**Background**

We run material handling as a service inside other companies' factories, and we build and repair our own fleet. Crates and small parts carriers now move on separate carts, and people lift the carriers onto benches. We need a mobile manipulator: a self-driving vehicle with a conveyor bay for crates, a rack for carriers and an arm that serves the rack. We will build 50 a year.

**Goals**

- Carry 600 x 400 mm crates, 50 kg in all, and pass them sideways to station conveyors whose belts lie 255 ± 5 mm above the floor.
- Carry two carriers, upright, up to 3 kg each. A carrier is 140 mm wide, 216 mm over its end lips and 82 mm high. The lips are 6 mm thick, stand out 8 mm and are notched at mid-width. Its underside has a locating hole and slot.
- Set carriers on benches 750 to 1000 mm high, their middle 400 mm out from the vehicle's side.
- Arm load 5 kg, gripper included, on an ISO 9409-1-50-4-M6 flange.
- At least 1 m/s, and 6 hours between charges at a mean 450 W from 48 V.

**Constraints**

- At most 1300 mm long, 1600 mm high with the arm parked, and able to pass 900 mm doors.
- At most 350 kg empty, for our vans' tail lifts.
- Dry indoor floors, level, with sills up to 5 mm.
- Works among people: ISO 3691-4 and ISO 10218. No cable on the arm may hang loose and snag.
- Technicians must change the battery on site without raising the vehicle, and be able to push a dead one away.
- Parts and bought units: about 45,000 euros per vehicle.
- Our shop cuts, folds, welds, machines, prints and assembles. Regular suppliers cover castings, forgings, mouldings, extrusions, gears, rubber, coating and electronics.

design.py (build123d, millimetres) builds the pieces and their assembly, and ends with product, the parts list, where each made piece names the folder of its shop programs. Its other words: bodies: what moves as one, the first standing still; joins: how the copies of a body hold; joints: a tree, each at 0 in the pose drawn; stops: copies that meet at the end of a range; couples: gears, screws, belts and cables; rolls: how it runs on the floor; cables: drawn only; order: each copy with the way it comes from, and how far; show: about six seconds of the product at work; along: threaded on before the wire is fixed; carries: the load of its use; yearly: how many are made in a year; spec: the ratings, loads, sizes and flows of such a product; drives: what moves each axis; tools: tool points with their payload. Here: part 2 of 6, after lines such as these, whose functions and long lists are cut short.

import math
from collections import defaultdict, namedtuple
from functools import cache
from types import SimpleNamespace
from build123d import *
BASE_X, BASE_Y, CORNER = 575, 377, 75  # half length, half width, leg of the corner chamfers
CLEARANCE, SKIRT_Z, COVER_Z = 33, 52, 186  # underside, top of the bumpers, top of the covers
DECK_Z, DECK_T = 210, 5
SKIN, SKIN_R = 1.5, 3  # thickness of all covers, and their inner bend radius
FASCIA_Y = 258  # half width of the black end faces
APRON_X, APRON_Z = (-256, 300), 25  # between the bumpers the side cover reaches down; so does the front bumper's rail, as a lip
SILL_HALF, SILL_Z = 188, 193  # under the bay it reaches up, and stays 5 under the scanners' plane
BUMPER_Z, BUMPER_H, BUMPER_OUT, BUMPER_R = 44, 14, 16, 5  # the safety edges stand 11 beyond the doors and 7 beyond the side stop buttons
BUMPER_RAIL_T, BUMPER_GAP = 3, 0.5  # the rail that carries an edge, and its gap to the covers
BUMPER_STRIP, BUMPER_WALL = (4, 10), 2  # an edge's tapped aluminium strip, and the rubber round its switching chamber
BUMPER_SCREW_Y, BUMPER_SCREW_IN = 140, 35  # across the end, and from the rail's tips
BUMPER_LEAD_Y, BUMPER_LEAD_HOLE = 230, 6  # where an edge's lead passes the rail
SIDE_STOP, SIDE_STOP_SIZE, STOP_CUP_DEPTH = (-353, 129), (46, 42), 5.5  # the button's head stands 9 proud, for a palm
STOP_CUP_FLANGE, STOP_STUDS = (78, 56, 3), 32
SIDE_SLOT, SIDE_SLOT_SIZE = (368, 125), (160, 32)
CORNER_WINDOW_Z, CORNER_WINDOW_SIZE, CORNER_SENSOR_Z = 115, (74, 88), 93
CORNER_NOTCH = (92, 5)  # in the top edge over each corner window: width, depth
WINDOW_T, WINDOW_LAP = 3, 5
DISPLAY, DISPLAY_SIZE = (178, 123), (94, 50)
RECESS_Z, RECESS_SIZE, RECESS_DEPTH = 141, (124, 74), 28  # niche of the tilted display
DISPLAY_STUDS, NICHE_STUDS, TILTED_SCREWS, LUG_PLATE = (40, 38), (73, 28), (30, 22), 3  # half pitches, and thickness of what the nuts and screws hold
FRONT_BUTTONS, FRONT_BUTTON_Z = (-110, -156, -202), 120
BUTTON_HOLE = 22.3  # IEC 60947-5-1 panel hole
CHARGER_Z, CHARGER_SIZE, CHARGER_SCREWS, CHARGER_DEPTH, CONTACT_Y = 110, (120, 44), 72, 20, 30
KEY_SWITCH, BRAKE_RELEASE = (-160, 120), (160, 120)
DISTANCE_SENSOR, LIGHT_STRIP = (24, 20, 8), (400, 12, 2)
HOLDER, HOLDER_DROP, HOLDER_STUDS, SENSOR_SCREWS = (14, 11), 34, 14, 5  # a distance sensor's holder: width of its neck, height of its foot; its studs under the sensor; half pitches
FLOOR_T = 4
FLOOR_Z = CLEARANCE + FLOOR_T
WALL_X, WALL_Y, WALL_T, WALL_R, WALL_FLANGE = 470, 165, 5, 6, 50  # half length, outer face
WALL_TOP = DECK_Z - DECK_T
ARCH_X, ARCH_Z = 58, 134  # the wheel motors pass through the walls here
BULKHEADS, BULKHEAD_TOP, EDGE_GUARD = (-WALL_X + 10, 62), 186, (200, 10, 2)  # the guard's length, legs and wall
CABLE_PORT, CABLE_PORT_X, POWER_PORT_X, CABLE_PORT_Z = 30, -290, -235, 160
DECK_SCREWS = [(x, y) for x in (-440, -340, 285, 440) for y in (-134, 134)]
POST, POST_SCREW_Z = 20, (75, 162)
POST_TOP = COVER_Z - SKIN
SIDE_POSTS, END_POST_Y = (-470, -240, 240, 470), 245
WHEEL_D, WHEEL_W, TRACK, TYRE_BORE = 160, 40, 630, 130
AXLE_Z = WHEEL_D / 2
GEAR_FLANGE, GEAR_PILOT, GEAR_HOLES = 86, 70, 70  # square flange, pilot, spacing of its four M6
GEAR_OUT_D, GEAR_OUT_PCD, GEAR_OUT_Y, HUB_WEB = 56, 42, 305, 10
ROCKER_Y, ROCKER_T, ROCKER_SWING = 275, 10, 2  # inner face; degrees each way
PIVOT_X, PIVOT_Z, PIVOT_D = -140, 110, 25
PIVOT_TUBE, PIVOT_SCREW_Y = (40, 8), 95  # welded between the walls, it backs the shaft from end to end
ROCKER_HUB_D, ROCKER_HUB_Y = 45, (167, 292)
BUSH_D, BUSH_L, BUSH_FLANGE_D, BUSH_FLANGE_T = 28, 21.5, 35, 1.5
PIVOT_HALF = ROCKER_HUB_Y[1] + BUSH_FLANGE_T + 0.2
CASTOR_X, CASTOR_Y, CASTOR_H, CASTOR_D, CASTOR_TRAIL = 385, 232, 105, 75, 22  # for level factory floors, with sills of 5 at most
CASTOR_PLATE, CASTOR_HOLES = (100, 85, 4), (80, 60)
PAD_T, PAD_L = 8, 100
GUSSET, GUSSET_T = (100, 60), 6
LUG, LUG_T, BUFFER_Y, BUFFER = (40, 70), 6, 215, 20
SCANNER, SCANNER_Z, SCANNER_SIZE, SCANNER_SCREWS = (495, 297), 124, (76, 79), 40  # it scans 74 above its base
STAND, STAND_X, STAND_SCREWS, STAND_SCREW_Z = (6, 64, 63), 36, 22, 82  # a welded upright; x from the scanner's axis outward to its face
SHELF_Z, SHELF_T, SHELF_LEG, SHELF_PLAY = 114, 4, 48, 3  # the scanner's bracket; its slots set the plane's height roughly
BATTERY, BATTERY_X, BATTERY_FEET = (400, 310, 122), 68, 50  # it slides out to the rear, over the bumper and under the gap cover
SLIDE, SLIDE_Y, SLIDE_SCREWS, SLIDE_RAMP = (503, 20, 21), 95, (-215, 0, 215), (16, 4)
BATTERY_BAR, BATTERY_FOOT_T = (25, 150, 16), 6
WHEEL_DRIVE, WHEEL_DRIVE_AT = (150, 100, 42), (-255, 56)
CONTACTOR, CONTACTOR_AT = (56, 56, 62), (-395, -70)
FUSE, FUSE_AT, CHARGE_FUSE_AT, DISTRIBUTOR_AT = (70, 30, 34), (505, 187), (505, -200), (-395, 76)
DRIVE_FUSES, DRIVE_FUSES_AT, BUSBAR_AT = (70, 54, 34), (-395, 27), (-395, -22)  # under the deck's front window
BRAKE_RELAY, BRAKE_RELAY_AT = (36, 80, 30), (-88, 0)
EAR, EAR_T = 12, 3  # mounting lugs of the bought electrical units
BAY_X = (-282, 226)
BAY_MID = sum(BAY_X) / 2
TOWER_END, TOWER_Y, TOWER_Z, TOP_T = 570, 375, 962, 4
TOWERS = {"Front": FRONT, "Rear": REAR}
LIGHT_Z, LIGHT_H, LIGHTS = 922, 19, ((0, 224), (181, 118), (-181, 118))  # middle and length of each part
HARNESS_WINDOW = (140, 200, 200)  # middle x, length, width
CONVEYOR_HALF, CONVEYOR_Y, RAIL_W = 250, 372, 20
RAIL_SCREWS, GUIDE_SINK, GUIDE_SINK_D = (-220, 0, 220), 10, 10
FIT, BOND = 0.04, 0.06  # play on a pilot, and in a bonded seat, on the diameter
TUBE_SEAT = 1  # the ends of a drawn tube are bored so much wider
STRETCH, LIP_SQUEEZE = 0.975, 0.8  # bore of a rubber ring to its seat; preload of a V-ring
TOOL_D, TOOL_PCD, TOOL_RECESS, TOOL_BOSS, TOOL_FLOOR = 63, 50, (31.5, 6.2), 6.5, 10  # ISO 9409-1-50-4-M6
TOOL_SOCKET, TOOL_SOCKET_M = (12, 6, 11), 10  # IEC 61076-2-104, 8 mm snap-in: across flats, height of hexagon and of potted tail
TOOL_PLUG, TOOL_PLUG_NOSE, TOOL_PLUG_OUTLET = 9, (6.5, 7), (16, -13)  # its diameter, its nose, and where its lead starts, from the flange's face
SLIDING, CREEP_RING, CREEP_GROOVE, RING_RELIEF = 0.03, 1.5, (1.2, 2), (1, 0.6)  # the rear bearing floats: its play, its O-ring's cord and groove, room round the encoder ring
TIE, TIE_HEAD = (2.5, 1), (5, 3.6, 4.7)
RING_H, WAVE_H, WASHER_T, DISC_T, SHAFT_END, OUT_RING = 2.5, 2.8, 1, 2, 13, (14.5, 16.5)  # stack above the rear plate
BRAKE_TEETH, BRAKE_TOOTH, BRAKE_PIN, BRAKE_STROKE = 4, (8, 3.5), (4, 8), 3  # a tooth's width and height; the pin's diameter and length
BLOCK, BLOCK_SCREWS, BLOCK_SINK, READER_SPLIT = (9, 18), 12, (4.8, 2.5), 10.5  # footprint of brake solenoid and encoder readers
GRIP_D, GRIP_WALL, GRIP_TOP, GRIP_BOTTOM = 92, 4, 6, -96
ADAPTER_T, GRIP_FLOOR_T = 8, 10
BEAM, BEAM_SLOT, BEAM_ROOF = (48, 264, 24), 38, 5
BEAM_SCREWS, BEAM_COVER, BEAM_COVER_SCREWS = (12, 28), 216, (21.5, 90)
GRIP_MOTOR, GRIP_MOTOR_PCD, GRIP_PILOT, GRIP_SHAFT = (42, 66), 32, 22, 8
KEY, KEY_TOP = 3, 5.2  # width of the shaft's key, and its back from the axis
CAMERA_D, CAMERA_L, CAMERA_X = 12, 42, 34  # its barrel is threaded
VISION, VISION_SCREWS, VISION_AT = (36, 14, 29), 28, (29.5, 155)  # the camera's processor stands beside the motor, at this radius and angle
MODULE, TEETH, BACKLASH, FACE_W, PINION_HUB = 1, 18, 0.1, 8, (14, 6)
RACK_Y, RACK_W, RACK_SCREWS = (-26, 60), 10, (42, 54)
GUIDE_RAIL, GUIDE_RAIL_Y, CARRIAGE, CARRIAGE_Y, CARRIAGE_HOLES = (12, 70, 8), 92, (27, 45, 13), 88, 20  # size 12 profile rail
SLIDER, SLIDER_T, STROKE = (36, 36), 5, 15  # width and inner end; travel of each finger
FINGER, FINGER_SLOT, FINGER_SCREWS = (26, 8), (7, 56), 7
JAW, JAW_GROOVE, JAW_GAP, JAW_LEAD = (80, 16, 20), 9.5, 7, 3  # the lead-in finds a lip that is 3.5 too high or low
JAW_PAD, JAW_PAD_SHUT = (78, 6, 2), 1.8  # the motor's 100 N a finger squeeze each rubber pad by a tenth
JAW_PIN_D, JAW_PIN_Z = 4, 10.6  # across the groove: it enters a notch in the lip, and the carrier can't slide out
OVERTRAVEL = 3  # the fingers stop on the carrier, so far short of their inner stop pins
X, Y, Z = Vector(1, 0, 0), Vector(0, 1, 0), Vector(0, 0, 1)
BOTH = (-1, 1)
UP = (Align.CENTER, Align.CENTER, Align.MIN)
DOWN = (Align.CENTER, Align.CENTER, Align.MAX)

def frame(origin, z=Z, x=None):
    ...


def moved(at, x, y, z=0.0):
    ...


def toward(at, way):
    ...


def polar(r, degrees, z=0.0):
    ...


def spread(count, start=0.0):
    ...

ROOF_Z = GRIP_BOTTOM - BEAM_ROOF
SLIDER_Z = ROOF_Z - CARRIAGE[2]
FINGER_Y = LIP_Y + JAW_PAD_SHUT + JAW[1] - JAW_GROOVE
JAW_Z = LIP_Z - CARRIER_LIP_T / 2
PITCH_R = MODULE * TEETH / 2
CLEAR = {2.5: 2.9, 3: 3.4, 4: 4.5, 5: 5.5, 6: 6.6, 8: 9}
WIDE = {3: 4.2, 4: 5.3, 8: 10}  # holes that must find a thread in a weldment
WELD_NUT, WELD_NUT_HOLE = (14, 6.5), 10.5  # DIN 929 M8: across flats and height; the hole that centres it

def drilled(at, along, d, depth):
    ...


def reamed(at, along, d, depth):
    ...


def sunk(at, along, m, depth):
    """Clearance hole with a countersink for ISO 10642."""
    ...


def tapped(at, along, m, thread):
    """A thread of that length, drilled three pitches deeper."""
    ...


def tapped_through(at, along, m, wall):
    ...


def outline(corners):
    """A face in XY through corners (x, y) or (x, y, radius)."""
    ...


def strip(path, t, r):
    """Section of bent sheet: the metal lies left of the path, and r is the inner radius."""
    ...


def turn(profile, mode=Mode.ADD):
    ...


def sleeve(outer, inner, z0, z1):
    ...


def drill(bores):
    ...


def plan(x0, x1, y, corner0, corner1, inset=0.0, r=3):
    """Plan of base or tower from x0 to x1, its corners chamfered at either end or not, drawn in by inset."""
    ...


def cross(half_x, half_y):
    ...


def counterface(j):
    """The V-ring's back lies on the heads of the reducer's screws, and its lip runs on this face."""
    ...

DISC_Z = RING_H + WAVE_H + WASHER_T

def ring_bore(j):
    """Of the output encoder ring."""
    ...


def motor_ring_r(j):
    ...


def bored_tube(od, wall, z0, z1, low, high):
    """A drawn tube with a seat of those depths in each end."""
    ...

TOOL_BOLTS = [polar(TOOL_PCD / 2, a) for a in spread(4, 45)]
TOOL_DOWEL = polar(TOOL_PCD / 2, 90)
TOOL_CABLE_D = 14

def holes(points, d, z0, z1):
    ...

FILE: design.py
def make_motor_ring(j):
    bore, rim = j.bearing[0] / 2, motor_ring_r(j)
    with BuildPart() as ring:
        turn([(bore, 0), (bore + 1.6, 0), (bore + 1.6, 0.5), (rim, 0.5), (rim, RING_H), (bore, RING_H)])
    return ring.part


def make_output_ring(j):
    with BuildPart() as ring:
        turn(sleeve(2 * j.disc_r - 3, ring_bore(j) + BOND / 2, *OUT_RING))
    return ring.part


def make_wave_washer(j):
    """Three waves, at its working height; it is twice as high when free."""
    od, bore, t = j.wave
    rims = [Edge.make_spline([polar(d / 2, a, (WAVE_H - t) * math.cos(math.radians(1.5 * a)) ** 2) for a in spread(36)], periodic=True) for d in (bore, od)]
    with BuildPart() as washer:
        extrude(Face.make_surface_from_curves(*rims), amount=t, dir=Z)
    return washer.part


def make_circlip(c):
    inner, across = c.groove / 2, (c.gap + c.wide) / 2
    with BuildPart() as ring:
        with BuildSketch():
            with Locations((0, 0.2 * c.back)):
                Circle(inner + 0.8 * c.back)
            with Locations([(s * across, -0.6 * inner) for s in BOTH]):  # lugs
                Rectangle(c.wide, inner + c.lug, align=(Align.CENTER, Align.MAX))
            Circle(inner + c.lug, mode=Mode.INTERSECT)
            Circle(inner, mode=Mode.SUBTRACT)
            Rectangle(c.gap, inner + 2 * c.lug, align=(Align.CENTER, Align.MAX), mode=Mode.SUBTRACT)
            with Locations([(s * across, -math.sqrt((inner + c.lug - c.hole) ** 2 - across**2)) for s in BOTH]):
                Circle(c.hole / 2, mode=Mode.SUBTRACT)
        extrude(amount=c.t)
    return ring.part


BLOCK_HEAD_Z = OUT_RING[1] - BLOCK_SINK[1]
PIN_AT = frame((0, 0, DISC_Z + DISC_T / 2), X)


def block(z0, z1):
    """Body of a solenoid or reader; x = 0 is its face toward the axis."""
    seats = [(BLOCK[0] / 2, s * BLOCK_SCREWS / 2) for s in BOTH]
    with Locations((BLOCK[0] / 2, 0, z0)):
        Box(*BLOCK, z1 - z0, align=UP)
    holes(seats, CLEAR[2.5], z0, z1)
    if z1 > BLOCK_HEAD_Z:
        holes(seats, BLOCK_SINK[0], BLOCK_HEAD_Z, z1)


def make_reader(z0, z1, nose_z):
    with BuildPart() as reader:
        block(z0, z1)
        with Locations((-1.8, 0, nose_z)):
            Box(3.6, 6, 2, align=UP)
    return reader.part


def make_solenoid():
    with BuildPart() as solenoid:
        block(0, OUT_RING[1])
        with Locations(PIN_AT):
            Cylinder(BRAKE_PIN[0] / 2 + 0.03, BRAKE_PIN[1] - 2, align=UP, mode=Mode.SUBTRACT)
    return solenoid.part


def make_brake_pin():
    """Drawn back, with power on; without power the solenoid's spring pushes it between the disc's teeth."""
    return make_turned([(0, -2), (BRAKE_PIN[0] / 2, -2, 0.3), (BRAKE_PIN[0] / 2, BRAKE_PIN[1] - 2), (0, BRAKE_PIN[1] - 2)])


def make_v_ring(j):
    (seat, high, body, fitted), face = j.v_ring, counterface(j)
    bore, rim, back = seat / 2 - LIP_SQUEEZE, seat / 2 + high, face + fitted
    return make_turned([(bore, back), (rim, back), (rim, back - 0.6 * body), (rim - 0.7 * high, back - 0.9 * body), (rim, face + 0.4), (rim - 0.8, face - LIP_SQUEEZE), (bore, back - body)])


def make_creep_ring(j):
    with BuildPart() as ring:
        Torus((j.bearing[1] + CREEP_RING) / 2, CREEP_RING / 2)
    return ring.part


def make_cable_tie(bundle):
    """Closed round the cores and a guide's post."""
    with BuildPart() as tie:
        with BuildSketch():
            with Locations((bundle / 4, 0)):
                SlotCenterToCenter(bundle / 2, bundle + 2 * TIE[1])
                SlotCenterToCenter(bundle / 2, bundle, mode=Mode.SUBTRACT)
        extrude(amount=TIE[0] / 2, both=True)
        with Locations((bundle / 4, (bundle + TIE[1] + TIE_HEAD[1]) / 2, 0)):
            Box(*TIE_HEAD)
    return tie.part


def plug_nose():
    """With the bead that snaps into the socket; z = 0 is the tool flange's face."""
    r, mouth = TOOL_PLUG_NOSE[0] / 2, TOOL_RECESS[1]
    return [(r, mouth), (r, mouth + 1), (r + 0.3, mouth + 1.5), (r, mouth + 2.5), (r, mouth + TOOL_PLUG_NOSE[1], 0.5), (0, mouth + TOOL_PLUG_NOSE[1])]


def make_tool_socket():
    """Screwed in from behind, it ends flush with the floor of the flange's recess."""
    flats, hexagon, tail = TOOL_SOCKET
    with BuildPart() as body:
        turn([(0, TOOL_RECESS[1]), (TOOL_SOCKET_M / 2, TOOL_RECESS[1], 0.4), (TOOL_SOCKET_M / 2, TOOL_FLOOR), (3.5, TOOL_FLOOR), (3.5, TOOL_FLOOR + tail, 0.5), (0, TOOL_FLOOR + tail)])
        with BuildSketch(Plane.XY.offset(TOOL_FLOOR)):
            RegularPolygon(flats / 2, 6, major_radius=False)
        extrude(amount=hexagon)
        turn([(0, TOOL_RECESS[1])] + plug_nose(), Mode.SUBTRACT)
    return body.part


def make_tool_plug():
    r, (reach_x, outlet_z) = TOOL_PLUG / 2, TOOL_PLUG_OUTLET
    with BuildPart() as body:
        turn([(0, outlet_z - r), (r, outlet_z - r, 0.5), (r, TOOL_RECESS[1])] + plug_nose())
        with Locations(frame((0, 0, outlet_z), X)):
            Cylinder(r - 1, reach_x, align=UP)
    return body.part


# ================================================================ gripper
GRIP_BORE = GRIP_D - 2 * GRIP_WALL + TUBE_SEAT
SLEEVE_PROFILE = bored_tube(GRIP_D, GRIP_WALL, GRIP_BOTTOM, GRIP_TOP, GRIP_FLOOR_T + 0.5, GRIP_TOP + ADAPTER_T + 0.5)
SLEEVE_SCREW_AT, SLEEVE_SCREW_Z = spread(4, 20), (-ADAPTER_T / 2, GRIP_BOTTOM + GRIP_FLOOR_T / 2)
PLUG_R = (GRIP_BORE - 0.2) / 2
ADAPTER_PROFILE = [(TOOL_CABLE_D / 2, -ADAPTER_T), (PLUG_R, -ADAPTER_T, 0.8), (PLUG_R, GRIP_TOP, 0.5), (TOOL_D / 2, GRIP_TOP, 0.5), (TOOL_D / 2, 0), (TOOL_CABLE_D / 2, 0)]


def plug_holes(z):
    return [tapped(polar(PLUG_R, a, z), polar(-1, a), 3, 7) for a in SLEEVE_SCREW_AT]


ADAPTER_HOLES = plug_holes(SLEEVE_SCREW_Z[0]) + [drilled(p, -Z, CLEAR[6], ADAPTER_T + 1) for p in TOOL_BOLTS] + [reamed(TOOL_DOWEL, -Z, 5.98, ADAPTER_T + 1)]
SLEEVE_HOLES = [sunk(polar(GRIP_D / 2, a, z), polar(-1, a), 3, GRIP_WALL + 1) for z in SLEEVE_SCREW_Z for a in SLEEVE_SCREW_AT]
GRIP_MOTOR_Z = GRIP_BOTTOM + GRIP_FLOOR_T
GRIP_MOTOR_SCREWS = [polar(GRIP_MOTOR_PCD / 2, a) for a in spread(4)]
GRIP_FLOOR_PROFILE = [(GRIP_PILOT / 2 + FIT / 2, GRIP_BOTTOM), (PLUG_R, GRIP_BOTTOM, 0.3), (PLUG_R, GRIP_MOTOR_Z, 0.8), (GRIP_PILOT / 2 + FIT / 2, GRIP_MOTOR_Z, 0.3)]
VISION_SEAT = frame(polar(*VISION_AT, GRIP_MOTOR_Z), Z, polar(1, VISION_AT[1] + 90))
GRIP_FLOOR_HOLES = (plug_holes(SLEEVE_SCREW_Z[1]) + [sunk(p + Z * GRIP_BOTTOM, Z, 3, GRIP_FLOOR_T + 1) for p in GRIP_MOTOR_SCREWS]
                    + [tapped_through((x, y, GRIP_BOTTOM), Z, 4, GRIP_FLOOR_T) for x, y in cross(*BEAM_SCREWS)]
                    + [tapped_through((CAMERA_X, 0, GRIP_BOTTOM), Z, CAMERA_D, GRIP_FLOOR_T)]
                    + [tapped_through((VISION_SEAT * Pos(s * VISION_SCREWS / 2, 0, -GRIP_FLOOR_T)).position, Z, 3, GRIP_FLOOR_T) for s in BOTH])


def make_turned(profile, bores=()):
    with BuildPart() as piece:
        turn(profile)
        if bores:
            drill(bores)
    return piece.part


def make_gripper_adapter():
    return make_turned(ADAPTER_PROFILE, ADAPTER_HOLES)


def make_gripper_sleeve():
    return make_turned(SLEEVE_PROFILE, SLEEVE_HOLES)


def make_gripper_floor():
    return make_turned(GRIP_FLOOR_PROFILE, GRIP_FLOOR_HOLES)


BEAM_Z = GRIP_BOTTOM - BEAM[2]
GUIDE_SCREW_Y = [GUIDE_RAIL_Y + 25 * k for k in (-1, 0, 1)]
STOP_PIN_D, STOP_PIN_X = 4, -10
STOP_PINS = [(STOP_PIN_X, CARRIAGE_Y - (CARRIAGE[1] + STOP_PIN_D) / 2 - OVERTRAVEL), (STOP_PIN_X, CARRIAGE_Y + (CARRIAGE[1] + STOP_PIN_D) / 2 + STROKE)]
BEAM_HOLES = ([drilled((x, y, ROOF_Z), Z, CLEAR[4], BEAM_ROOF + 1) for x, y in cross(*BEAM_SCREWS)]
              + [drilled((0, s * y, ROOF_Z), Z, CLEAR[3], BEAM_ROOF + 1) for s in BOTH for y in GUIDE_SCREW_Y]
              + [reamed((s * x, s * y, ROOF_Z), Z, STOP_PIN_D - 0.02, BEAM_ROOF + 1) for s in BOTH for x, y in STOP_PINS]
              + [drilled((0, 0, ROOF_Z), Z, GRIP_PILOT, BEAM_ROOF + 1)]
              + [tapped((x, y, BEAM_Z), Z, 2.5, 6) for x, y in cross(*BEAM_COVER_SCREWS)])


def make_gripper_beam():
    with BuildPart() as beam:
        with Locations((0, 0, BEAM_Z)):
            Box(*BEAM, align=UP)
            Box(BEAM_SLOT, BEAM[1], BEAM[2] - BEAM_ROOF, align=UP, mode=Mode.SUBTRACT)
        drill(BEAM_HOLES)
    return beam.part


def make_beam_cover():
    with BuildPart() as cover:
        with BuildSketch():
            RectangleRounded(BEAM[0] + 2, BEAM_COVER, 2)
            with Locations(cross(*BEAM_COVER_SCREWS)):
                Circle(CLEAR[2.5] / 2, mode=Mode.SUBTRACT)
        extrude(amount=SKIN)
    return cover.part


RACK_SCREW_X = PITCH_R + 5.5
SLIDER_HOLES = ([sunk((x, CARRIAGE_Y + y, -SLIDER_T), Z, 3, SLIDER_T + 1) for x, y in cross(CARRIAGE_HOLES / 2, CARRIAGE_HOLES / 2)]
                + [sunk((RACK_SCREW_X, y, -SLIDER_T), Z, 3, SLIDER_T + 1) for y in RACK_SCREWS]
                + [sunk((s * FINGER_SCREWS, FINGER_Y + FINGER[1] / 2, 0), -Z, 4, SLIDER_T + 1) for s in BOTH])


def make_slider():
    half, end = SLIDER[0] / 2 + 0.6, FINGER_Y + FINGER[1] + 2
    with BuildPart() as slider:
        extrude(outline([(-half, SLIDER[1], 2), (half, SLIDER[1], 2), (half, FINGER_Y - 12, 2), (FINGER[0] / 2, end, 2), (-FINGER[0] / 2, end, 2), (-half, FINGER_Y - 12, 2)]), -SLIDER_T)
        drill(SLIDER_HOLES)
    return slider.part


FINGER_TOP, FINGER_END = SLIDER_Z - SLIDER_T, JAW_Z - JAW[2] / 2
FINGER_HOLES = ([tapped((s * FINGER_SCREWS, FINGER[1] / 2, FINGER_TOP), -Z, 4, 9) for s in BOTH]
                + [sunk((s * FINGER_SCREWS, FINGER[1], JAW_Z), -Y, 4, FINGER[1] + 1) for s in BOTH])


def make_finger():
    with BuildPart() as finger:
        with BuildSketch(Plane.XZ):
            with Locations((0, (FINGER_TOP + FINGER_END) / 2)):
                Rectangle(FINGER[0], FINGER_TOP - FINGER_END)
                SlotOverall(FINGER_SLOT[1], FINGER_SLOT[0], rotation=90, mode=Mode.SUBTRACT)
        extrude(amount=-FINGER[1])
        drill(FINGER_HOLES)
    return finger.part


JAW_HOLES = ([tapped_through((s * FINGER_SCREWS, 0, 0), Z, 4, JAW[1] - JAW_GROOVE) for s in BOTH]
             + [reamed((0, JAW[2] / 2, JAW_PIN_Z), -Y, JAW_PIN_D - 0.02, JAW[2] + 1)])


def make_jaw_pad():
    with BuildPart() as pad:
        Box(*JAW_PAD, align=UP)
    return pad.part


def make_jaw():
    """Its back lies on z = 0, its groove opens upward."""
    with BuildPart() as jaw:
        Box(JAW[0], JAW[2], JAW[1], align=UP)
        with Locations((0, 0, JAW[1])):
            Box(JAW[0], JAW_GAP, JAW_GROOVE, align=DOWN, mode=Mode.SUBTRACT)
        chamfer([e for e in jaw.faces().filter_by(Axis.Z).group_by(Axis.Z)[-1].edges().filter_by(Axis.X) if abs(e.center().Y) < JAW_GAP], JAW_LEAD)
        drill(JAW_HOLES)
    return jaw.part


PRESSURE = math.radians(20)
PINION_R, PINION_BORE = PITCH_R + MODULE, GRIP_SHAFT + 0.02
PINION_PROFILE = [(PINION_BORE / 2, 0), (PINION_R, 0), (PINION_R, FACE_W), (PINION_HUB[0] / 2, FACE_W), (PINION_HUB[0] / 2, FACE_W + PINION_HUB[1], 0.3),
                  (PINION_BORE / 2, FACE_W + PINION_HUB[1])]
PINION_HOLES = [tapped((-PINION_HUB[0] / 2, 0, FACE_W + PINION_HUB[1] / 2), X, 3, 4.5)]


def tooth_gap():
    """One gap of the pinion, centred on +x."""
    base, root = PITCH_R * math.cos(PRESSURE), PITCH_R - 1.25 * MODULE

    def half(r):
        roll = math.acos(min(base / r, 1))
        return math.degrees((math.pi * MODULE / 2 + BACKLASH) / (2 * PITCH_R) - (math.tan(PRESSURE) - PRESSURE) + math.tan(roll) - roll)

    radii = [base + (PINION_R + 0.2 - base) * k / 4 for k in range(5)]
    a, b = ([polar(r, s * half(r)) for r in radii] for s in BOTH)
    foot_a, foot_b = (polar(root, s * half(base)) for s in BOTH)
    return Face(Wire([Edge.make_line(foot_a, a[0]), Edge.make_spline(a), Edge.make_line(a[-1], b[-1]), Edge.make_spline(b[::-1]), Edge.make_line(b[0], foot_b), Edge.make_line(foot_b, foot_a)]))


def make_pinion():
    with BuildPart() as pinion:
        turn(PINION_PROFILE)
        extrude([Rot(0, 0, a) * tooth_gap() for a in spread(TEETH, 180 / TEETH)], FACE_W, dir=Z, mode=Mode.SUBTRACT)
        Box(KEY_TOP + 0.2, KEY, FACE_W + PINION_HUB[1], align=(Align.MIN, Align.CENTER, Align.MIN), mode=Mode.SUBTRACT)  # keyway
        drill(PINION_HOLES)
    return pinion.part


RACK_GAPS = [k * math.pi * MODULE for k in range(-7, 4)]
RACK_HOLES = [tapped_through((RACK_SCREW_X, y, 0), Z, 3, FACE_W) for y in RACK_SCREWS]


def make_rack():
    tip, root = PITCH_R - MODULE, PITCH_R + 1.25 * MODULE
    wide, narrow = (math.pi * MODULE / 4 + BACKLASH / 2 + (PITCH_R - x) * math.tan(PRESSURE) for x in (tip, root))
    with BuildPart() as rack:
        with BuildSketch():
            add(outline([(tip, RACK_Y[0]), (tip + RACK_W, RACK_Y[0]), (tip + RACK_W, RACK_Y[1]), (tip, RACK_Y[1])]))
            with Locations([(0, y) for y in RACK_GAPS]):
                add(outline([(tip, -wide), (root, -narrow), (root, narrow), (tip, wide)]), mode=Mode.SUBTRACT)
        extrude(amount=FACE_W)
        drill(RACK_HOLES)
    return rack.part


def make_gripper_motor():
    with BuildPart() as motor:
        turn([(GRIP_SHAFT / 2 + 0.05, -2), (GRIP_PILOT / 2, -2, 0.3), (GRIP_PILOT / 2, 0), (GRIP_MOTOR[0] / 2, 0, 0.5), (GRIP_MOTOR[0] / 2, 30), (GRIP_MOTOR[0] / 2 - 2, 30),
              (GRIP_MOTOR[0] / 2 - 2, GRIP_MOTOR[1], 2), (0, GRIP_MOTOR[1]), (0, 10), (GRIP_SHAFT / 2 + 0.05, 10)])
        holes(GRIP_MOTOR_SCREWS, 3, 0, 8)
    return motor.part


def make_gripper_motor_shaft():
    end = SLIDER_Z - GRIP_MOTOR_Z
    with BuildPart() as shaft:
        turn([(0, end), (GRIP_SHAFT / 2, end, 0.4), (GRIP_SHAFT / 2, 9.8), (0, 9.8)])
        with Locations((KEY_TOP - KEY / 2, 0, end + 1)):  # its key
            Box(KEY, KEY - 0.03, 12, align=UP)
    return shaft.part


def make_camera():
    return make_turned([(0, 1), (4, 1), (4, 0), (CAMERA_D / 2, 0, 0.5), (CAMERA_D / 2, GRIP_FLOOR_T), (CAMERA_D / 2 + 1.5, GRIP_FLOOR_T), (CAMERA_D / 2 + 1.5, CAMERA_L), (0, CAMERA_L)])


def make_guide_rail():
    with BuildPart() as rail:
        Box(*GUIDE_RAIL, align=DOWN)
        with Locations([(s * GUIDE_RAIL[0] / 2, 0, -5.5) for s in BOTH]):  # ball tracks
            Box(2, GUIDE_RAIL[1], 2, mode=Mode.SUBTRACT)
        holes([(0, y - GUIDE_RAIL_Y) for y in GUIDE_SCREW_Y], 3, -6, 0)
    return rail.part


def make_carriage():
    with BuildPart() as carriage:
        with Locations((0, 0, -CARRIAGE[2])):
            Box(CARRIAGE[0], CARRIAGE[1], CARRIAGE[2] - 3, align=UP)
        Box(GUIDE_RAIL[0] + 0.1, CARRIAGE[1], GUIDE_RAIL[2] + 0.05, align=DOWN, mode=Mode.SUBTRACT)
        with Locations([(s * (GUIDE_RAIL[0] / 2 + 0.05), 0, -5.5) for s in BOTH]):
            Box(2, CARRIAGE[1], 1.9)
        holes(cross(CARRIAGE_HOLES / 2, CARRIAGE_HOLES / 2), 3, -CARRIAGE[2], 4 - CARRIAGE[2])
    return carriage.part


# ================================================================ chassis
def base_plan(inset, r=3):
    return plan(-BASE_X, BASE_X, BASE_Y, CORNER, CORNER, inset, r)


def wall_of(y):
    """A sketch plane with x along the vehicle and y upward, at that y; its normal is -y."""
    return Plane.XZ.offset(-y)


POST_INSET = SKIN + POST / 2
POSTS = ([Location((x, s * (BASE_Y - POST_INSET), 0), (0, 0, 90 * s)) for s in BOTH for x in SIDE_POSTS]
         + [Location((s * (BASE_X - POST_INSET), y, 0), (0, 0, 90 - 90 * s)) for s in BOTH for y in (-END_POST_Y, END_POST_Y)])  # +x of each points outward


def ear_screws(size, at):
    return [(at[0] + s * (size[0] + EAR) / 2, at[1]) for s in BOTH]


BATTERY_SCREWS = [(BATTERY_X + BATTERY[0] + 15, s * BATTERY_FEET) for s in BOTH]
SLIDE_X, BATTERY_Z = BASE_X - 2 - SLIDE[0] / 2, FLOOR_Z + SLIDE[2]
FLOOR_UNITS = ([("Wheel drive", WHEEL_DRIVE, (WHEEL_DRIVE_AT[0], s * WHEEL_DRIVE_AT[1])) for s in BOTH] + [("Main contactor", CONTACTOR, CONTACTOR_AT)]
               + [("Main fuse", FUSE, FUSE_AT), ("Charge fuse", FUSE, CHARGE_FUSE_AT), ("Power distributor", FUSE, DISTRIBUTOR_AT)]
               + [("Drive fuses", DRIVE_FUSES, DRIVE_FUSES_AT), ("Return busbar", FUSE, BUSBAR_AT), ("Brake relay", BRAKE_RELAY, BRAKE_RELAY_AT)])
FLOOR_HOLES = ([tapped_through((x, y, FLOOR_Z), -Z, 4, FLOOR_T) for _, size, at in FLOOR_UNITS for x, y in ear_screws(size, at)]
               + [tapped_through((SLIDE_X + x, s * SLIDE_Y, FLOOR_Z), -Z, 4, FLOOR_T) for x in SLIDE_SCREWS for s in BOTH])


def make_floor_plate():
    inner, rocker, wheel = WALL_Y, ROCKER_Y + 25, (TRACK + WHEEL_W) / 2 + 6
    front, tread = -CASTOR_X - 68, WHEEL_D / 2 + 12
    well = [(ARCH_X - 4, inner), (tread, inner), (tread, wheel), (-tread, wheel), (-tread, rocker), (front, rocker), (front, inner), (4 - ARCH_X, inner)]
    with BuildPart() as floor:
        with BuildSketch(Plane.XY.offset(CLEARANCE)):
            add(outline(base_plan(SKIN + 0.2, 5)))
            add(outline([(x, y, 8) for x, y in well + [(x, -y) for x, y in well[::-1]]]), mode=Mode.SUBTRACT)  # rockers, wheels and motors swing in here
            with Locations([(CASTOR_X, s * CASTOR_Y) for s in BOTH]):
                Circle(CASTOR_Y - inner - 3, mode=Mode.SUBTRACT)
        extrude(amount=FLOOR_T)
        drill(FLOOR_HOLES)
    return floor.part


def chassis_wall_holes(side):
    return [drilled((x, y, WALL_TOP), -Z, WELD_NUT_HOLE, WALL_T + 1) for x, y in DECK_SCREWS if y * side > 0]


def pivot_hole(side):
    return [reamed((PIVOT_X, side * WALL_Y, PIVOT_Z), -Y * side, PIVOT_D, WALL_T + 2)]


def make_chassis_wall(side):
    with BuildPart() as wall:
        extrude(Plane.YZ * strip([(WALL_Y, FLOOR_Z), (WALL_Y, WALL_TOP), (WALL_Y - WALL_FLANGE, WALL_TOP)], WALL_T, WALL_R), WALL_X, both=True)
        with BuildSketch(wall_of(WALL_Y)):
            with Locations((0, FLOOR_Z)):
                RectangleRounded(2 * ARCH_X, 2 * (ARCH_Z - FLOOR_Z), 12)
            with Locations((CABLE_PORT_X, CABLE_PORT_Z), (POWER_PORT_X, CABLE_PORT_Z)):
                Circle(CABLE_PORT / 2)
        extrude(amount=WALL_T, mode=Mode.SUBTRACT)
        drill(chassis_wall_holes(1) + pivot_hole(1))
        if side < 0:
            mirror(about=Plane.XZ, mode=Mode.REPLACE)
    return wall.part


def make_bulkhead():
    with BuildPart() as bulkhead:
        with BuildSketch(Plane.YZ):
            with Locations((0, (FLOOR_Z + BULKHEAD_TOP) / 2)):
                Rectangle(2 * (WALL_Y - WALL_T), BULKHEAD_TOP - FLOOR_Z)
            with Locations((0, CABLE_PORT_Z - 5)):
                SlotOverall(160, 40, mode=Mode.SUBTRACT)
        extrude(amount=WALL_T)
    return bulkhead.part


def make_edge_guard():
    """It grips the top edge of a bulkhead."""
    length, legs, wall = EDGE_GUARD
    with BuildPart() as guard:
        with BuildSketch(Plane.XZ):
            with Locations((WALL_T / 2, BULKHEAD_TOP + wall)):
                RectangleRounded(WALL_T + 2 * wall, legs + wall, 1, align=(Align.CENTER, Align.MAX))
            with Locations((WALL_T / 2, BULKHEAD_TOP)):
                Rectangle(WALL_T - 0.4, legs, align=(Align.CENTER, Align.MAX), mode=Mode.SUBTRACT)
        extrude(amount=length / 2, both=True)
    return guard.part


PIVOT_TUBE_HALF = WALL_Y - WALL_T

PIVOT_TUBE_BORE = [reamed((0, s * PIVOT_TUBE_HALF, 0), -Y * s, PIVOT_D, PIVOT_TUBE_HALF + 1) for s in BOTH]
PIVOT_TUBE_HOLES = [tapped_through((0, s * PIVOT_SCREW_Y, PIVOT_TUBE[0] / 2), -Z, 6, PIVOT_TUBE[1]) for s in BOTH]


def make_pivot_tube():
    with BuildPart() as tube:
        with BuildSketch(Plane.XZ):
            Circle(PIVOT_TUBE[0] / 2)
            Circle(PIVOT_D / 2, mode=Mode.SUBTRACT)
        extrude(amount=PIVOT_TUBE_HALF, both=True)
        drill(PIVOT_TUBE_HOLES)
    return tube.part


POST_HOLES = [tapped((POST / 2, 0, z), -X, 4, 10) for z in (BUMPER_Z, *POST_SCREW_Z)] + [tapped((0, 0, POST_TOP), -Z, 4, 10)]


def make_cover_post():
    with BuildPart() as post:
        with Locations((0, 0, FLOOR_Z)):
            Box(POST, POST, POST_TOP - FLOOR_Z, align=UP)
        drill(POST_HOLES)
    return post.part


PAD_HOLES = [tapped_through((x, y, 0), Z, 8, PAD_T) for x, y in cross(CASTOR_HOLES[0] / 2, CASTOR_HOLES[1] / 2)]


def make_pad(inner):
    """Centred on its castor; it reaches from that y to the rocker's plane."""
    with BuildPart() as pad:
        with Locations((0, (inner + ROCKER_Y) / 2 - CASTOR_Y, 0)):
            Box(PAD_L, ROCKER_Y - inner, PAD_T, align=UP)
        drill(PAD_HOLES)
    return pad.part


def make_castor_pad():
    return make_pad(WALL_Y)


def make_rocker_pad():
    return make_pad(2 * CASTOR_Y - ROCKER_Y)


def make_gusset():
    with BuildPart() as gusset:
        extrude(outline([(0, 0), (GUSSET[0], 0), (GUSSET[0], 10), (10, GUSSET[1]), (0, GUSSET[1])]), GUSSET_T)
    return gusset.part


LUG_HOLES = [tapped_through((0, BUFFER_Y - WALL_Y, 0), Z, 6, LUG_T)]


def make_stop_lug():
    with BuildPart() as lug:
        extrude(outline([(-LUG[0] / 2, 0), (LUG[0] / 2, 0), (LUG[0] / 2, LUG[1], 10), (-LUG[0] / 2, LUG[1], 10)]), LUG_T)
        drill(LUG_HOLES)
    return lug.part


SCANNER_HOLES = cross(SCANNER_SCREWS / 2, SCANNER_SCREWS / 2)
STAND_HOLES = [tapped_through((STAND_X, s * STAND_SCREWS, STAND_SCREW_Z), -X, 5, STAND[0]) for s in BOTH]


def make_scanner_stand():
    with BuildPart() as stand:
        with Locations((STAND_X - STAND[0] / 2, 0, FLOOR_Z)):
            Box(*STAND, align=UP)
        drill(STAND_HOLES)
    return stand.part


def make_scanner_bracket():
    """With the side cover off and two screws out, it comes away outward with its scanner."""
    face, half = STAND_X + SHELF_T, SCANNER_SIZE[0] / 2
    with BuildPart() as bracket:
        extrude(Plane.XZ * strip([(face, SHELF_Z - SHELF_LEG), (face, SHELF_Z), (-half, SHELF_Z)], SHELF_T, 5), half, both=True)
        with BuildSketch(Plane.YZ.offset(STAND_X)):
            with Locations([(s * STAND_SCREWS, STAND_SCREW_Z) for s in BOTH]):
                SlotCenterToCenter(SHELF_PLAY, CLEAR[5], rotation=90)
        extrude(amount=SHELF_T, mode=Mode.SUBTRACT)
        holes(SCANNER_HOLES, CLEAR[4], SHELF_Z - SHELF_T, SHELF_Z)
    return bracket.part


# ---------------------------------------------------------------- rockers, each with y = 0 on its middle plane
def make_rocker_plate():
    half, tail = GEAR_FLANGE / 2 + 1, -CASTOR_X - PAD_L / 2
    with BuildPart() as plate:
        with BuildSketch(wall_of(ROCKER_T / 2)):
            add(outline([(half + 6, AXLE_Z - half, 8), (half + 6, AXLE_Z + half + 2, 8), (PIVOT_X, PIVOT_Z + 40, 200), (tail, CASTOR_H + 20, 5), (tail, CASTOR_H - 7, 5),
                         (tail + 130, CASTOR_H - 7, 200), (PIVOT_X, PIVOT_Z - 40, 100), (-half - 6, AXLE_Z - half, 20)]))
            with Locations((PIVOT_X, PIVOT_Z)):
                Circle(ROCKER_HUB_D / 2 + 0.1, mode=Mode.SUBTRACT)
            with Locations((0, AXLE_Z)):
                Circle(GEAR_PILOT / 2 + 0.15, mode=Mode.SUBTRACT)
        extrude(amount=ROCKER_T)
        drill(ROCKER_HOLES)
    return plate.part


ROCKER_HOLES = [drilled((x, ROCKER_T / 2, AXLE_Z + z), -Y, CLEAR[6], ROCKER_T + 1) for x, z in cross(GEAR_HOLES / 2, GEAR_HOLES / 2)]
ROCKER_HUB_L = ROCKER_HUB_Y[1] - ROCKER_HUB_Y[0]
ROCKER_HUB_PROFILE = [(BUSH_D / 2, 0), (ROCKER_HUB_D / 2, 0, 1), (ROCKER_HUB_D / 2, ROCKER_HUB_L, 1), (BUSH_D / 2, ROCKER_HUB_L)]
PIVOT_PROFILE = [(0, -PIVOT_HALF), ((PIVOT_D - FIT) / 2, -PIVOT_HALF, 1), ((PIVOT_D - FIT) / 2, PIVOT_HALF, 1), (0, PIVOT_HALF)]
PIVOT_HOLES = [tapped(Z * s * PIVOT_HALF, -Z * s, 8, 17) for s in BOTH]
HUB_Z = GEAR_OUT_Y - TRACK / 2  # inner face of the web, from the wheel's middle
WHEEL_HUB_PROFILE = [(12, HUB_Z), (GEAR_OUT_D / 2 + FIT / 2, HUB_Z), (GEAR_OUT_D / 2 + FIT / 2, HUB_Z - 3, 0.5), (TYRE_BORE / 2 - 8, HUB_Z - 3), (TYRE_BORE / 2 - 8, -WHEEL_W / 2, 1),
                     ((TYRE_BORE - BOND) / 2, -WHEEL_W / 2, 1), ((TYRE_BORE - BOND) / 2, WHEEL_W / 2, 1), (TYRE_BORE / 2 - 8, WHEEL_W / 2, 1), (TYRE_BORE / 2 - 8, HUB_Z + HUB_WEB, 3), (12, HUB_Z + HUB_WEB)]
WHEEL_BOLTS = [polar(GEAR_OUT_PCD / 2, a) for a in spread(6)]
WHEEL_HUB_HOLES = [drilled(p + Z * (HUB_Z + HUB_WEB), -Z, CLEAR[6], HUB_WEB + 1) for p in WHEEL_BOLTS]


def make_rocker_hub():
    return make_turned(ROCKER_HUB_PROFILE)


def make_pivot_shaft():
    return make_turned(PIVOT_PROFILE, PIVOT_HOLES)


def make_wheel_hub():
    return make_turned(WHEEL_HUB_PROFILE, WHEEL_HUB_HOLES)


def make_tyre():
    with BuildPart() as tyre:
        revolve(Plane.XZ * outline([(TYRE_BORE / 2, -WHEEL_W / 2), (WHEEL_D / 2, -WHEEL_W / 2, 5), (WHEEL_D / 2, WHEEL_W / 2, 5), (TYRE_BORE / 2, WHEEL_W / 2)]), Axis.Z)
    return tyre.part


GEAR_BODY, GEAR_L, SERVO_L = 80, 80, 160


def make_wheel_gearbox():
    """z = 0 seats on the rocker; the output points to +z."""
    with BuildPart() as gearbox:
        turn([(0, -GEAR_L), (GEAR_BODY / 2, -GEAR_L), (GEAR_BODY / 2, 0), (GEAR_PILOT / 2, 0), (GEAR_PILOT / 2, 14, 1), (GEAR_OUT_D / 2 + 0.05, 14), (GEAR_OUT_D / 2 + 0.05, -20), (0, -20)])
        with BuildSketch():
            RectangleRounded(GEAR_FLANGE, GEAR_FLANGE, 6)
            Circle(GEAR_PILOT / 2, mode=Mode.SUBTRACT)
        extrude(amount=-12)
        holes(cross(GEAR_HOLES / 2, GEAR_HOLES / 2), 6, -12, 0)
    return gearbox.part


def make_wheel_gear_output():
    face = GEAR_OUT_Y - ROCKER_Y
    with BuildPart() as output:
        turn([(0, -19.9), (GEAR_OUT_D / 2, -19.9), (GEAR_OUT_D / 2, face, 0.5), (0, face)])
        holes(WHEEL_BOLTS, 6, face - 12, face)
    return output.part


def make_wheel_motor():
    with BuildPart() as motor:
        with BuildSketch(Plane.XY.offset(-GEAR_L)):
            RectangleRounded(GEAR_BODY, GEAR_BODY, 12)
        extrude(amount=30 - SERVO_L)
        with Locations((0, 0, -GEAR_L - SERVO_L)):  # brake and encoder
            Cylinder(GEAR_BODY / 2 - 4, 30, align=UP)
    return motor.part


def make_bush():
    return make_turned([(PIVOT_D / 2 + 0.02, 0), (BUSH_FLANGE_D / 2, 0), (BUSH_FLANGE_D / 2, BUSH_FLANGE_T), (BUSH_D / 2 + 0.03, BUSH_FLANGE_T), (BUSH_D / 2 + 0.03, BUSH_L, 0.5), (PIVOT_D / 2 + 0.02, BUSH_L)])


def make_end_washer():
    return make_turned(sleeve(BUSH_FLANGE_D, 8.4, 0, 2))


def make_buffer():
    return make_turned([(0, -BUFFER), (BUFFER / 2, -BUFFER, 1), (BUFFER / 2, 0), (3, 0), (3, 10, 0.5), (0, 10)])


def make_castor_plate():
    with BuildPart() as plate:
        with BuildSketch(Plane.XY.offset(CASTOR_H)):
            RectangleRounded(*CASTOR_PLATE[:2], 8)
            with Locations(cross(CASTOR_HOLES[0] / 2, CASTOR_HOLES[1] / 2)):
                Circle(CLEAR[8] / 2, mode=Mode.SUBTRACT)
        extrude(amount=-CASTOR_PLATE[2])
        turn([(0, 102), (12, 102), (12, 91), (18, 91), (18, 87), (0, 87)])  # king pin
    return plate.part


def make_castor_fork():
    axle = CASTOR_D / 2
    with BuildPart() as fork:
        turn([(12.05, 100.95), (30, 100.95), (33, 93), (33, 84), (18.5, 84), (18.5, 91.05), (12.05, 91.05)])
        for y in (-13, 16):
            extrude(wall_of(y) * outline([(-24, 85), (CASTOR_TRAIL - 10, axle - 12, 6), (CASTOR_TRAIL + 12, axle - 12, 10), (28, 85)]), 3)
        with Locations(frame((CASTOR_TRAIL, 0, axle), Y)):
            Cylinder(5, 38)
    return fork.part


def make_castor_wheel():
    with BuildPart() as wheel:
        revolve(Plane.XZ * outline([(5.03, -12.9), (12, -12.9), (14, -9), (26, -9), (28, -12), (CASTOR_D / 2, -12, 6), (CASTOR_D / 2, 12, 6), (28, 12), (26, 9), (14, 9), (12, 12.9), (5.03, 12.9)]), Axis.Z)
    return wheel.part


# ---------------------------------------------------------------- in the base
SLIDE_HOLES = [sunk((x, 0, SLIDE[2]), -Z, 4, SLIDE[2] + 1) for x in SLIDE_SCREWS]
BATTERY_BAR_HOLES = [tapped_through((0, y, BATTERY_BAR[2]), -Z, 6, BATTERY_BAR[2]) for _, y in BATTERY_SCREWS]
BATTERY_FOOT_Z = BATTERY_BAR[2] - SLIDE[2]


def make_battery_bar():
    with BuildPart() as bar:
        Box(*BATTERY_BAR, align=UP)
        drill(BATTERY_BAR_HOLES)
    return bar.part


def make_battery_slide():
    """It runs out past the bar and up to the bumper, higher than both, and ends in a ramp."""
    half, high = SLIDE[0] / 2, SLIDE[2]
    with BuildPart() as slide:
        extrude(Plane.XZ * outline([(-half, 0), (half, 0), (half, high - SLIDE_RAMP[1]), (half - SLIDE_RAMP[0], high), (-half, high)]), SLIDE[1] / 2, both=True)
        drill(SLIDE_HOLES)
    return slide.part


def make_battery():
    rear, sole, top = BATTERY[0], BATTERY_FOOT_Z, BATTERY_FOOT_Z + BATTERY_FOOT_T
    with BuildPart() as battery:
        with Locations((rear / 2, 0, 0)):
            Box(*BATTERY, align=UP)
        fillet(battery.edges().filter_by(Axis.Z), 6)
        chamfer(battery.edges().group_by(Axis.Z)[0], 3)
        extrude(Plane.XZ * outline([(rear - 12, top), (rear - 12, 0), (rear + 4, sole), (rear + 27, sole), (rear + 27, top)]), BATTERY_FEET + 15, both=True)  # its foot rides up on the bar
        with Locations((rear + 18, 0, 90)):  # handle
            Box(38, 110, 12)
            Box(26, 90, 12, mode=Mode.SUBTRACT)
        holes([(x - BATTERY_X, y) for x, y in BATTERY_SCREWS], CLEAR[6], sole, top)
    return battery.part


def make_unit(size):
    """A boxed electrical unit with a lug at each end."""
    with BuildPart() as unit:
        Box(*size, align=UP)
        chamfer(unit.edges().group_by(Axis.Z)[-1], 2)
        Box(size[0] + 2 * EAR, min(size[1], 40), EAR_T, align=UP)
        holes(ear_screws(size, (0, 0)), CLEAR[4], 0, EAR_T)
    return unit.part


def make_scanner():
    r, high = SCANNER_SIZE[0] / 2, SCANNER_SIZE[1]
    with BuildPart() as scanner:
        with BuildSketch():
            RectangleRounded(2 * r, 2 * r, 6)
        extrude(amount=5)
        turn([(0, 5), (r, 5), (r, high - 10, 2), (r - 6, high - 10), (r - 3, high - 2), (r - 3, high, 1), (0, high)])
        holes(SCANNER_HOLES, 4, 0, 8)
    return scanner.part


SCANNERS = [Location((s * SCANNER[0], -s * SCANNER[1], 0), (0, 0, 45 - 90 * s)) for s in BOTH]  # +x of each points outward


def make_gap_cover():
    with BuildPart() as cover:
        with BuildSketch(Plane.XY.offset(POST_TOP)):
            add(outline(base_plan(SKIN + 0.3, 5)))
            RectangleRounded(2 * WALL_X + 3, 2 * WALL_Y + 3, 2, mode=Mode.SUBTRACT)
            with Locations([at * Pos(SCANNER_SIZE[0] / 2, 0) for at in SCANNERS]):  # open to the corners, so that the scanners slide out
                SlotCenterToCenter(SCANNER_SIZE[0], SCANNER_SIZE[0] + 2, mode=Mode.SUBTRACT)
            with Locations([tuple(p.position)[:2] for p in POSTS]):
                Circle(WIDE[4] / 2, mode=Mode.SUBTRACT)
        extrude(amount=SKIN)
    return cover.part


def tower_screws(t):
    """In the tower's own frame; their nuts hang behind the scanners' fields."""
    return [(x, y) for x in (50, t.depth - 90) for y in (-200, 200)] + [(75, y) for y in (-275, 275)]


RAIL_X = [BAY_MID + s * (CONVEYOR_HALF - RAIL_W / 2) for s in BOTH]
ROLLER_LEAD = (BAY_X[0] + 2, -60)  # it runs between frame and bay wall, and goes down here, behind the scanners' fields
DECK_NUTS = [tuple(moved(t.at, x, y))[:2] for t in TOWERS.values() for x, y in tower_screws(t)]
DECK_HOLES = [tapped_through((x, y, DECK_Z), -Z, 5, DECK_T) for x in RAIL_X for y in RAIL_SCREWS]


def make_deck():
    with BuildPart() as deck:
        with BuildSketch(Plane.XY.offset(WALL_TOP)):
            add(outline(plan(-TOWER_END, TOWER_END, TOWER_Y, CORNER, CORNER, 2, 5)))
            with Locations([tuple(moved(t.at, HARNESS_WINDOW[0], 0))[:2] for t in TOWERS.values()]):
                RectangleRounded(*HARNESS_WINDOW[1:], 15, mode=Mode.SUBTRACT)
            with Locations((BAY_MID, 0)):
                RectangleRounded(440, 200, 20, mode=Mode.SUBTRACT)
            with Locations((ROLLER_LEAD[0] + 20, ROLLER_LEAD[1])):
                SlotCenterToCenter(40, 20, mode=Mode.SUBTRACT)
            with Locations(DECK_SCREWS):
                Circle(WIDE[8] / 2, mode=Mode.SUBTRACT)
            with Locations(DECK_NUTS):
                Circle(WELD_NUT_HOLE / 2, mode=Mode.SUBTRACT)
        extrude(amount=DECK_T)
        drill(DECK_HOLES)
    return deck.part


# ================================================================ skin of the base
CORNER_MID = Vector(CORNER / 2 - BASE_X, BASE_Y - CORNER / 2, CORNER_WINDOW_Z)


def side_windows(side):
    """Each window of that side cover, on the cover's inner face with z outward and y up, and the height of its sensor from there."""
    outward = (Y * side - X).normalized()
    corner = Vector(CORNER_MID.X, side * CORNER_MID.Y, CORNER_MID.Z)
    return [(piece, frame(middle - way * SKIN, way, Z.cross(way)), drop) for piece, middle, way, drop in
            (("Corner window", corner, outward, CORNER_SENSOR_Z - CORNER_WINDOW_Z), ("Side window", Vector(SIDE_SLOT[0], side * BASE_Y, SIDE_SLOT[1]), Y * side, 0))]


def stud_holes(side):
    """For the stop button's cup, then for the sensors' holders."""
    return ([drilled((SIDE_STOP[0] + s * STOP_STUDS, side * BASE_Y, SIDE_STOP[1]), -Y * side, 3, SKIN + 1) for s in BOTH]
            + [drilled(moved(at, s * HOLDER_STUDS, drop - HOLDER_DROP, SKIN), toward(at, -Z), 3, SKIN + 1) for _, at, drop in side_windows(side) for s in BOTH])


def make_side_cover(side):
    path = [(BASE_X, FASCIA_Y + 0.5), (BASE_X, BASE_Y - CORNER), (BASE_X - CORNER, BASE_Y)]
    with BuildPart() as cover:
        extrude(Pos(0, 0, SKIRT_Z) * strip(path + [(-x, y) for x, y in path[::-1]], SKIN, SKIN_R), COVER_Z - SKIRT_Z)
        with BuildSketch(wall_of(BASE_Y)):
            add(outline([(APRON_X[0], SKIRT_Z), (APRON_X[0], APRON_Z, 2), (APRON_X[1], APRON_Z, 2), (APRON_X[1], SKIRT_Z)]))
            add(outline([(BAY_MID - SILL_HALF, COVER_Z), (BAY_MID + SILL_HALF, COVER_Z), (BAY_MID + SILL_HALF - 3, SILL_Z, 3), (BAY_MID - SILL_HALF + 3, SILL_Z, 3)]))
        extrude(amount=SKIN)
        with BuildSketch(wall_of(BASE_Y)):
            with Locations(SIDE_STOP):
                RectangleRounded(*SIDE_STOP_SIZE, 3)
            with Locations(SIDE_SLOT):
                RectangleRounded(*SIDE_SLOT_SIZE, 3)
            with Locations([(x, z) for x in SIDE_POSTS for z in POST_SCREW_Z]):
                Circle(WIDE[4] / 2)
        extrude(amount=SKIN, mode=Mode.SUBTRACT)
        with BuildSketch(Plane(origin=CORNER_MID, x_dir=X + Y, z_dir=X - Y)):
            RectangleRounded(*CORNER_WINDOW_SIZE, 3)
        extrude(amount=SKIN, mode=Mode.SUBTRACT)
        with BuildSketch(Plane(origin=(CORNER_MID.X, CORNER_MID.Y, COVER_Z), x_dir=X + Y, z_dir=X - Y)):
            RectangleRounded(CORNER_NOTCH[0], 2 * CORNER_NOTCH[1], 2)
        extrude(amount=SKIN, mode=Mode.SUBTRACT)
        drill(stud_holes(1))
        if side < 0:
            mirror(about=Plane.XZ, mode=Mode.REPLACE)
    return cover.part


def make_fascia(windows, round_holes):
    """Drawn from outside: x runs to the viewer's right, y is the height, and the face is z = 0."""
    with BuildPart() as fascia:
        with BuildSketch():
            with Locations((0, (SKIRT_Z + COVER_Z) / 2)):
                Rectangle(2 * FASCIA_Y, COVER_Z - SKIRT_Z)
            for at, size in windows:
                with Locations(at):
                    RectangleRounded(*size, 2, mode=Mode.SUBTRACT)
            for x, y, d in round_holes + [(s * END_POST_Y, z, WIDE[4]) for s in BOTH for z in POST_SCREW_Z]:
                with Locations((x, y)):
                    Circle(d / 2, mode=Mode.SUBTRACT)
        extrude(amount=-SKIN)
    return fascia.part


FASCIA_STUD_HOLES = [drilled((x + a, z + b), -Z, 3, SKIN + 1) for x, z, pitch in ((-DISPLAY[0], DISPLAY[1], DISPLAY_STUDS), (0, RECESS_Z, NICHE_STUDS)) for a, b in cross(*pitch)]


def make_front_fascia():
    buttons, studs = [(-y, FRONT_BUTTON_Z, BUTTON_HOLE) for y in FRONT_BUTTONS], [(b.at.X, b.at.Y, b.d) for b in FASCIA_STUD_HOLES]
    return make_fascia([((-DISPLAY[0], DISPLAY[1]), DISPLAY_SIZE), ((0, RECESS_Z), RECESS_SIZE)], buttons + studs)


def make_rear_fascia():
    return make_fascia([((0, CHARGER_Z), CHARGER_SIZE)], [(*KEY_SWITCH, BUTTON_HOLE), (*BRAKE_RELEASE, BUTTON_HOLE)] + [(s * CHARGER_SCREWS, CHARGER_Z, CLEAR[4]) for s in BOTH])


RECESS_TILT = math.degrees(math.atan2(RECESS_DEPTH, RECESS_SIZE[1]))
RECESS_BACK = Pos(0, 0, -RECESS_DEPTH / 2 - 2) * Rot(-RECESS_TILT, 0, 0)


def make_display_niche():
    """Behind the fascia's window, which lies on z = 0."""
    half, high = RECESS_SIZE[0] / 2, RECESS_SIZE[1] / 2
    with BuildPart() as niche:
        Box(2 * half + 5, 2 * high + 5, 2 * RECESS_DEPTH, align=DOWN)
        split(bisect_by=Plane(RECESS_BACK).offset(-LUG_PLATE), keep=Keep.TOP)
        Box(2 * NICHE_STUDS[0] + 12, 2 * high + 10, LUG_PLATE, align=DOWN)
        extrude(Plane.YZ * outline([(-high, 0), (-high, -2), (high, -RECESS_DEPTH - 2), (high, 0)]), half, both=True, mode=Mode.SUBTRACT)
        holes(cross(*NICHE_STUDS), CLEAR[3], -LUG_PLATE, 0)
        with Locations(RECESS_BACK):  # the display's lead and screws
            Cylinder(7, 4 * LUG_PLATE, mode=Mode.SUBTRACT)
            with Locations(cross(*TILTED_SCREWS)):
                Cylinder(CLEAR[3] / 2, 4 * LUG_PLATE, mode=Mode.SUBTRACT)
    return niche.part


SENSOR_THREADS = [(0, s * SENSOR_SCREWS) for s in BOTH]


def make_sensor_holder():
    """Its foot lies on the cover's inner face, z = 0; its neck reaches over the pane's edge and behind the sensor, which is at the origin."""
    (neck, foot), back = HOLDER, -WINDOW_T - DISTANCE_SENSOR[2]
    low, high, top = -HOLDER_DROP - foot / 2, -HOLDER_DROP + foot / 2, DISTANCE_SENSOR[1] / 2
    with BuildPart() as holder:
        extrude(Plane.YZ * outline([(low, 0), (high, 0), (high, back, 2), (top, back), (top, back - LUG_PLATE), (low, back - LUG_PLATE, 6)]), neck / 2, both=True)
        with BuildSketch():
            with Locations((0, -HOLDER_DROP)):
                SlotCenterToCenter(2 * HOLDER_STUDS, foot)
        extrude(amount=-LUG_PLATE)
        holes([(s * HOLDER_STUDS, -HOLDER_DROP) for s in BOTH], CLEAR[3], -LUG_PLATE, 0)
        holes(SENSOR_THREADS, CLEAR[3], back - LUG_PLATE, back)
    return holder.part


def make_stop_cup():
    with BuildPart() as cup:
        Box(*STOP_CUP_FLANGE, align=DOWN)
        Box(SIDE_STOP_SIZE[0] + 5, SIDE_STOP_SIZE[1] + 5, STOP_CUP_DEPTH + TOP_T, align=DOWN)
        with BuildSketch():
            RectangleRounded(*SIDE_STOP_SIZE, 3)
        extrude(amount=-STOP_CUP_DEPTH, mode=Mode.SUBTRACT)
        Hole(BUTTON_HOLE / 2)
        holes([(s * STOP_STUDS, 0) for s in BOTH], CLEAR[3], -STOP_CUP_FLANGE[2], 0)
    return cup.part


def make_pane(size, lap=WINDOW_LAP):
    with BuildPart() as pane:
        with BuildSketch():
            RectangleRounded(size[0] + 2 * lap, size[1] + 2 * lap, 2)
        extrude(amount=-WINDOW_T)
    return pane.part


def make_diffuser(length):
    return make_pane((length, LIGHT_H), 4)


# Each bumper is drawn round the end at +x, and reaches as far as the apron.
FRONT_BUMPER = SimpleNamespace(name="Front", reach=BUMPER_GAP - APRON_X[0], low=APRON_Z, at=Rot(0, 0, 180))
REAR_BUMPER = SimpleNamespace(name="Rear", reach=BUMPER_GAP + APRON_X[1], low=CLEARANCE, at=Location())
RAIL_PROUD = BUMPER_RAIL_T - SKIN  # the rail lies on the cover posts


def bumper_line(b, short=0):
    """Corners of the rail's outer face, from tip to tip; so much shorter at both."""
    half = [(b.reach + short, BASE_Y + RAIL_PROUD)] + [c[:2] for c in base_plan(-RAIL_PROUD)[4:6][::-1]]
    return [(x, -y) for x, y in half] + half[::-1]


def bumper_screw_holes(b):
    """From inside the rail into the edge's strip."""
    across = [((BASE_X - SKIN, s * BUMPER_SCREW_Y), X) for s in BOTH]
    corners = [(Vector(-CORNER_MID.X, s * CORNER_MID.Y) - way * SKIN, way) for s in BOTH for way in [(X + Y * s).normalized()]]
    tips = [((b.reach + BUMPER_SCREW_IN, s * (BASE_Y - SKIN)), Y * s) for s in BOTH]
    return [drilled(Vector(p) + Z * BUMPER_Z, way, CLEAR[3], BUMPER_RAIL_T + 1) for p, way in across + corners + tips]


def bumper_post_holes(b):
    return [sunk(moved(at, POST / 2 + BUMPER_RAIL_T, 0, BUMPER_Z), toward(at, -X), 4, BUMPER_RAIL_T + 1) for at in POSTS if at.position.X > b.reach]


BUMPER_LEAD = Vector(BASE_X - SKIN, BUMPER_LEAD_Y, BUMPER_Z)


def bumper_rail_holes(b):
    return bumper_post_holes(b) + bumper_screw_holes(b) + [drilled(BUMPER_LEAD, X, BUMPER_LEAD_HOLE, BUMPER_RAIL_T + 1)]


def make_bumper_rail(b):
    with BuildPart() as rail:
        extrude(Pos(0, 0, b.low) * strip(bumper_line(b), BUMPER_RAIL_T, SKIN_R), SKIRT_Z - BUMPER_GAP - b.low)
        drill(bumper_rail_holes(b))
    return rail.part


def along_bumper(b, section, short=0, mode=Mode.ADD):
    """Sweeps a section of corners (outward, upward) along the rail."""
    line = [Vector(x, y, BUMPER_Z) for x, y in bumper_line(b, short)]
    with BuildLine(mode=Mode.PRIVATE) as path:
        FilletPolyline(line, radius=SKIN_R + BUMPER_RAIL_T)
    sweep(Plane(origin=line[0], x_dir=-Y, z_dir=-X) * outline(section), path.wire(), mode=mode)


STRIP_SECTION = [(0, -BUMPER_STRIP[1] / 2), (BUMPER_STRIP[0], -BUMPER_STRIP[1] / 2), (BUMPER_STRIP[0], BUMPER_STRIP[1] / 2), (0, BUMPER_STRIP[1] / 2)]


def make_safety_edge(b):
    """A hollow profile with closed ends. Pressed anywhere, the two conductors in its chamber meet."""
    def nose(back, inset):
        out, half = BUMPER_OUT - RAIL_PROUD - inset, BUMPER_H / 2 - inset
        return [(back, -half), (out, -half, BUMPER_R - inset), (out, half, BUMPER_R - inset), (back, half)]

    with BuildPart() as edge:
        along_bumper(b, nose(0, 0))
        along_bumper(b, nose(BUMPER_STRIP[0] + BUMPER_WALL, BUMPER_WALL), BUMPER_WALL, Mode.SUBTRACT)
        along_bumper(b, STRIP_SECTION, BUMPER_WALL, Mode.SUBTRACT)
    return edge.part


def make_edge_strip(b):
    with BuildPart() as bar:
        along_bumper(b, STRIP_SECTION, BUMPER_WALL)
        drill([drilled(h.at + h.along * BUMPER_RAIL_T, h.along, 3, BUMPER_STRIP[0] + 1) for h in bumper_screw_holes(b)])
    return bar.part


def make_display():
    with BuildPart() as display:
        Box(DISPLAY_SIZE[0] + 14, DISPLAY_SIZE[1] + 14, 16, align=DOWN)
        Box(2 * DISPLAY_STUDS[0] + 12, 2 * DISPLAY_STUDS[1] + 12, LUG_PLATE, align=DOWN)
        holes(cross(*DISPLAY_STUDS), CLEAR[3], -LUG_PLATE, 0)
        with BuildSketch():
            RectangleRounded(DISPLAY_SIZE[0] - 0.6, DISPLAY_SIZE[1] - 0.6, 2)
        extrude(amount=SKIN)
    return display.part


BACK_THREAD = 4.5
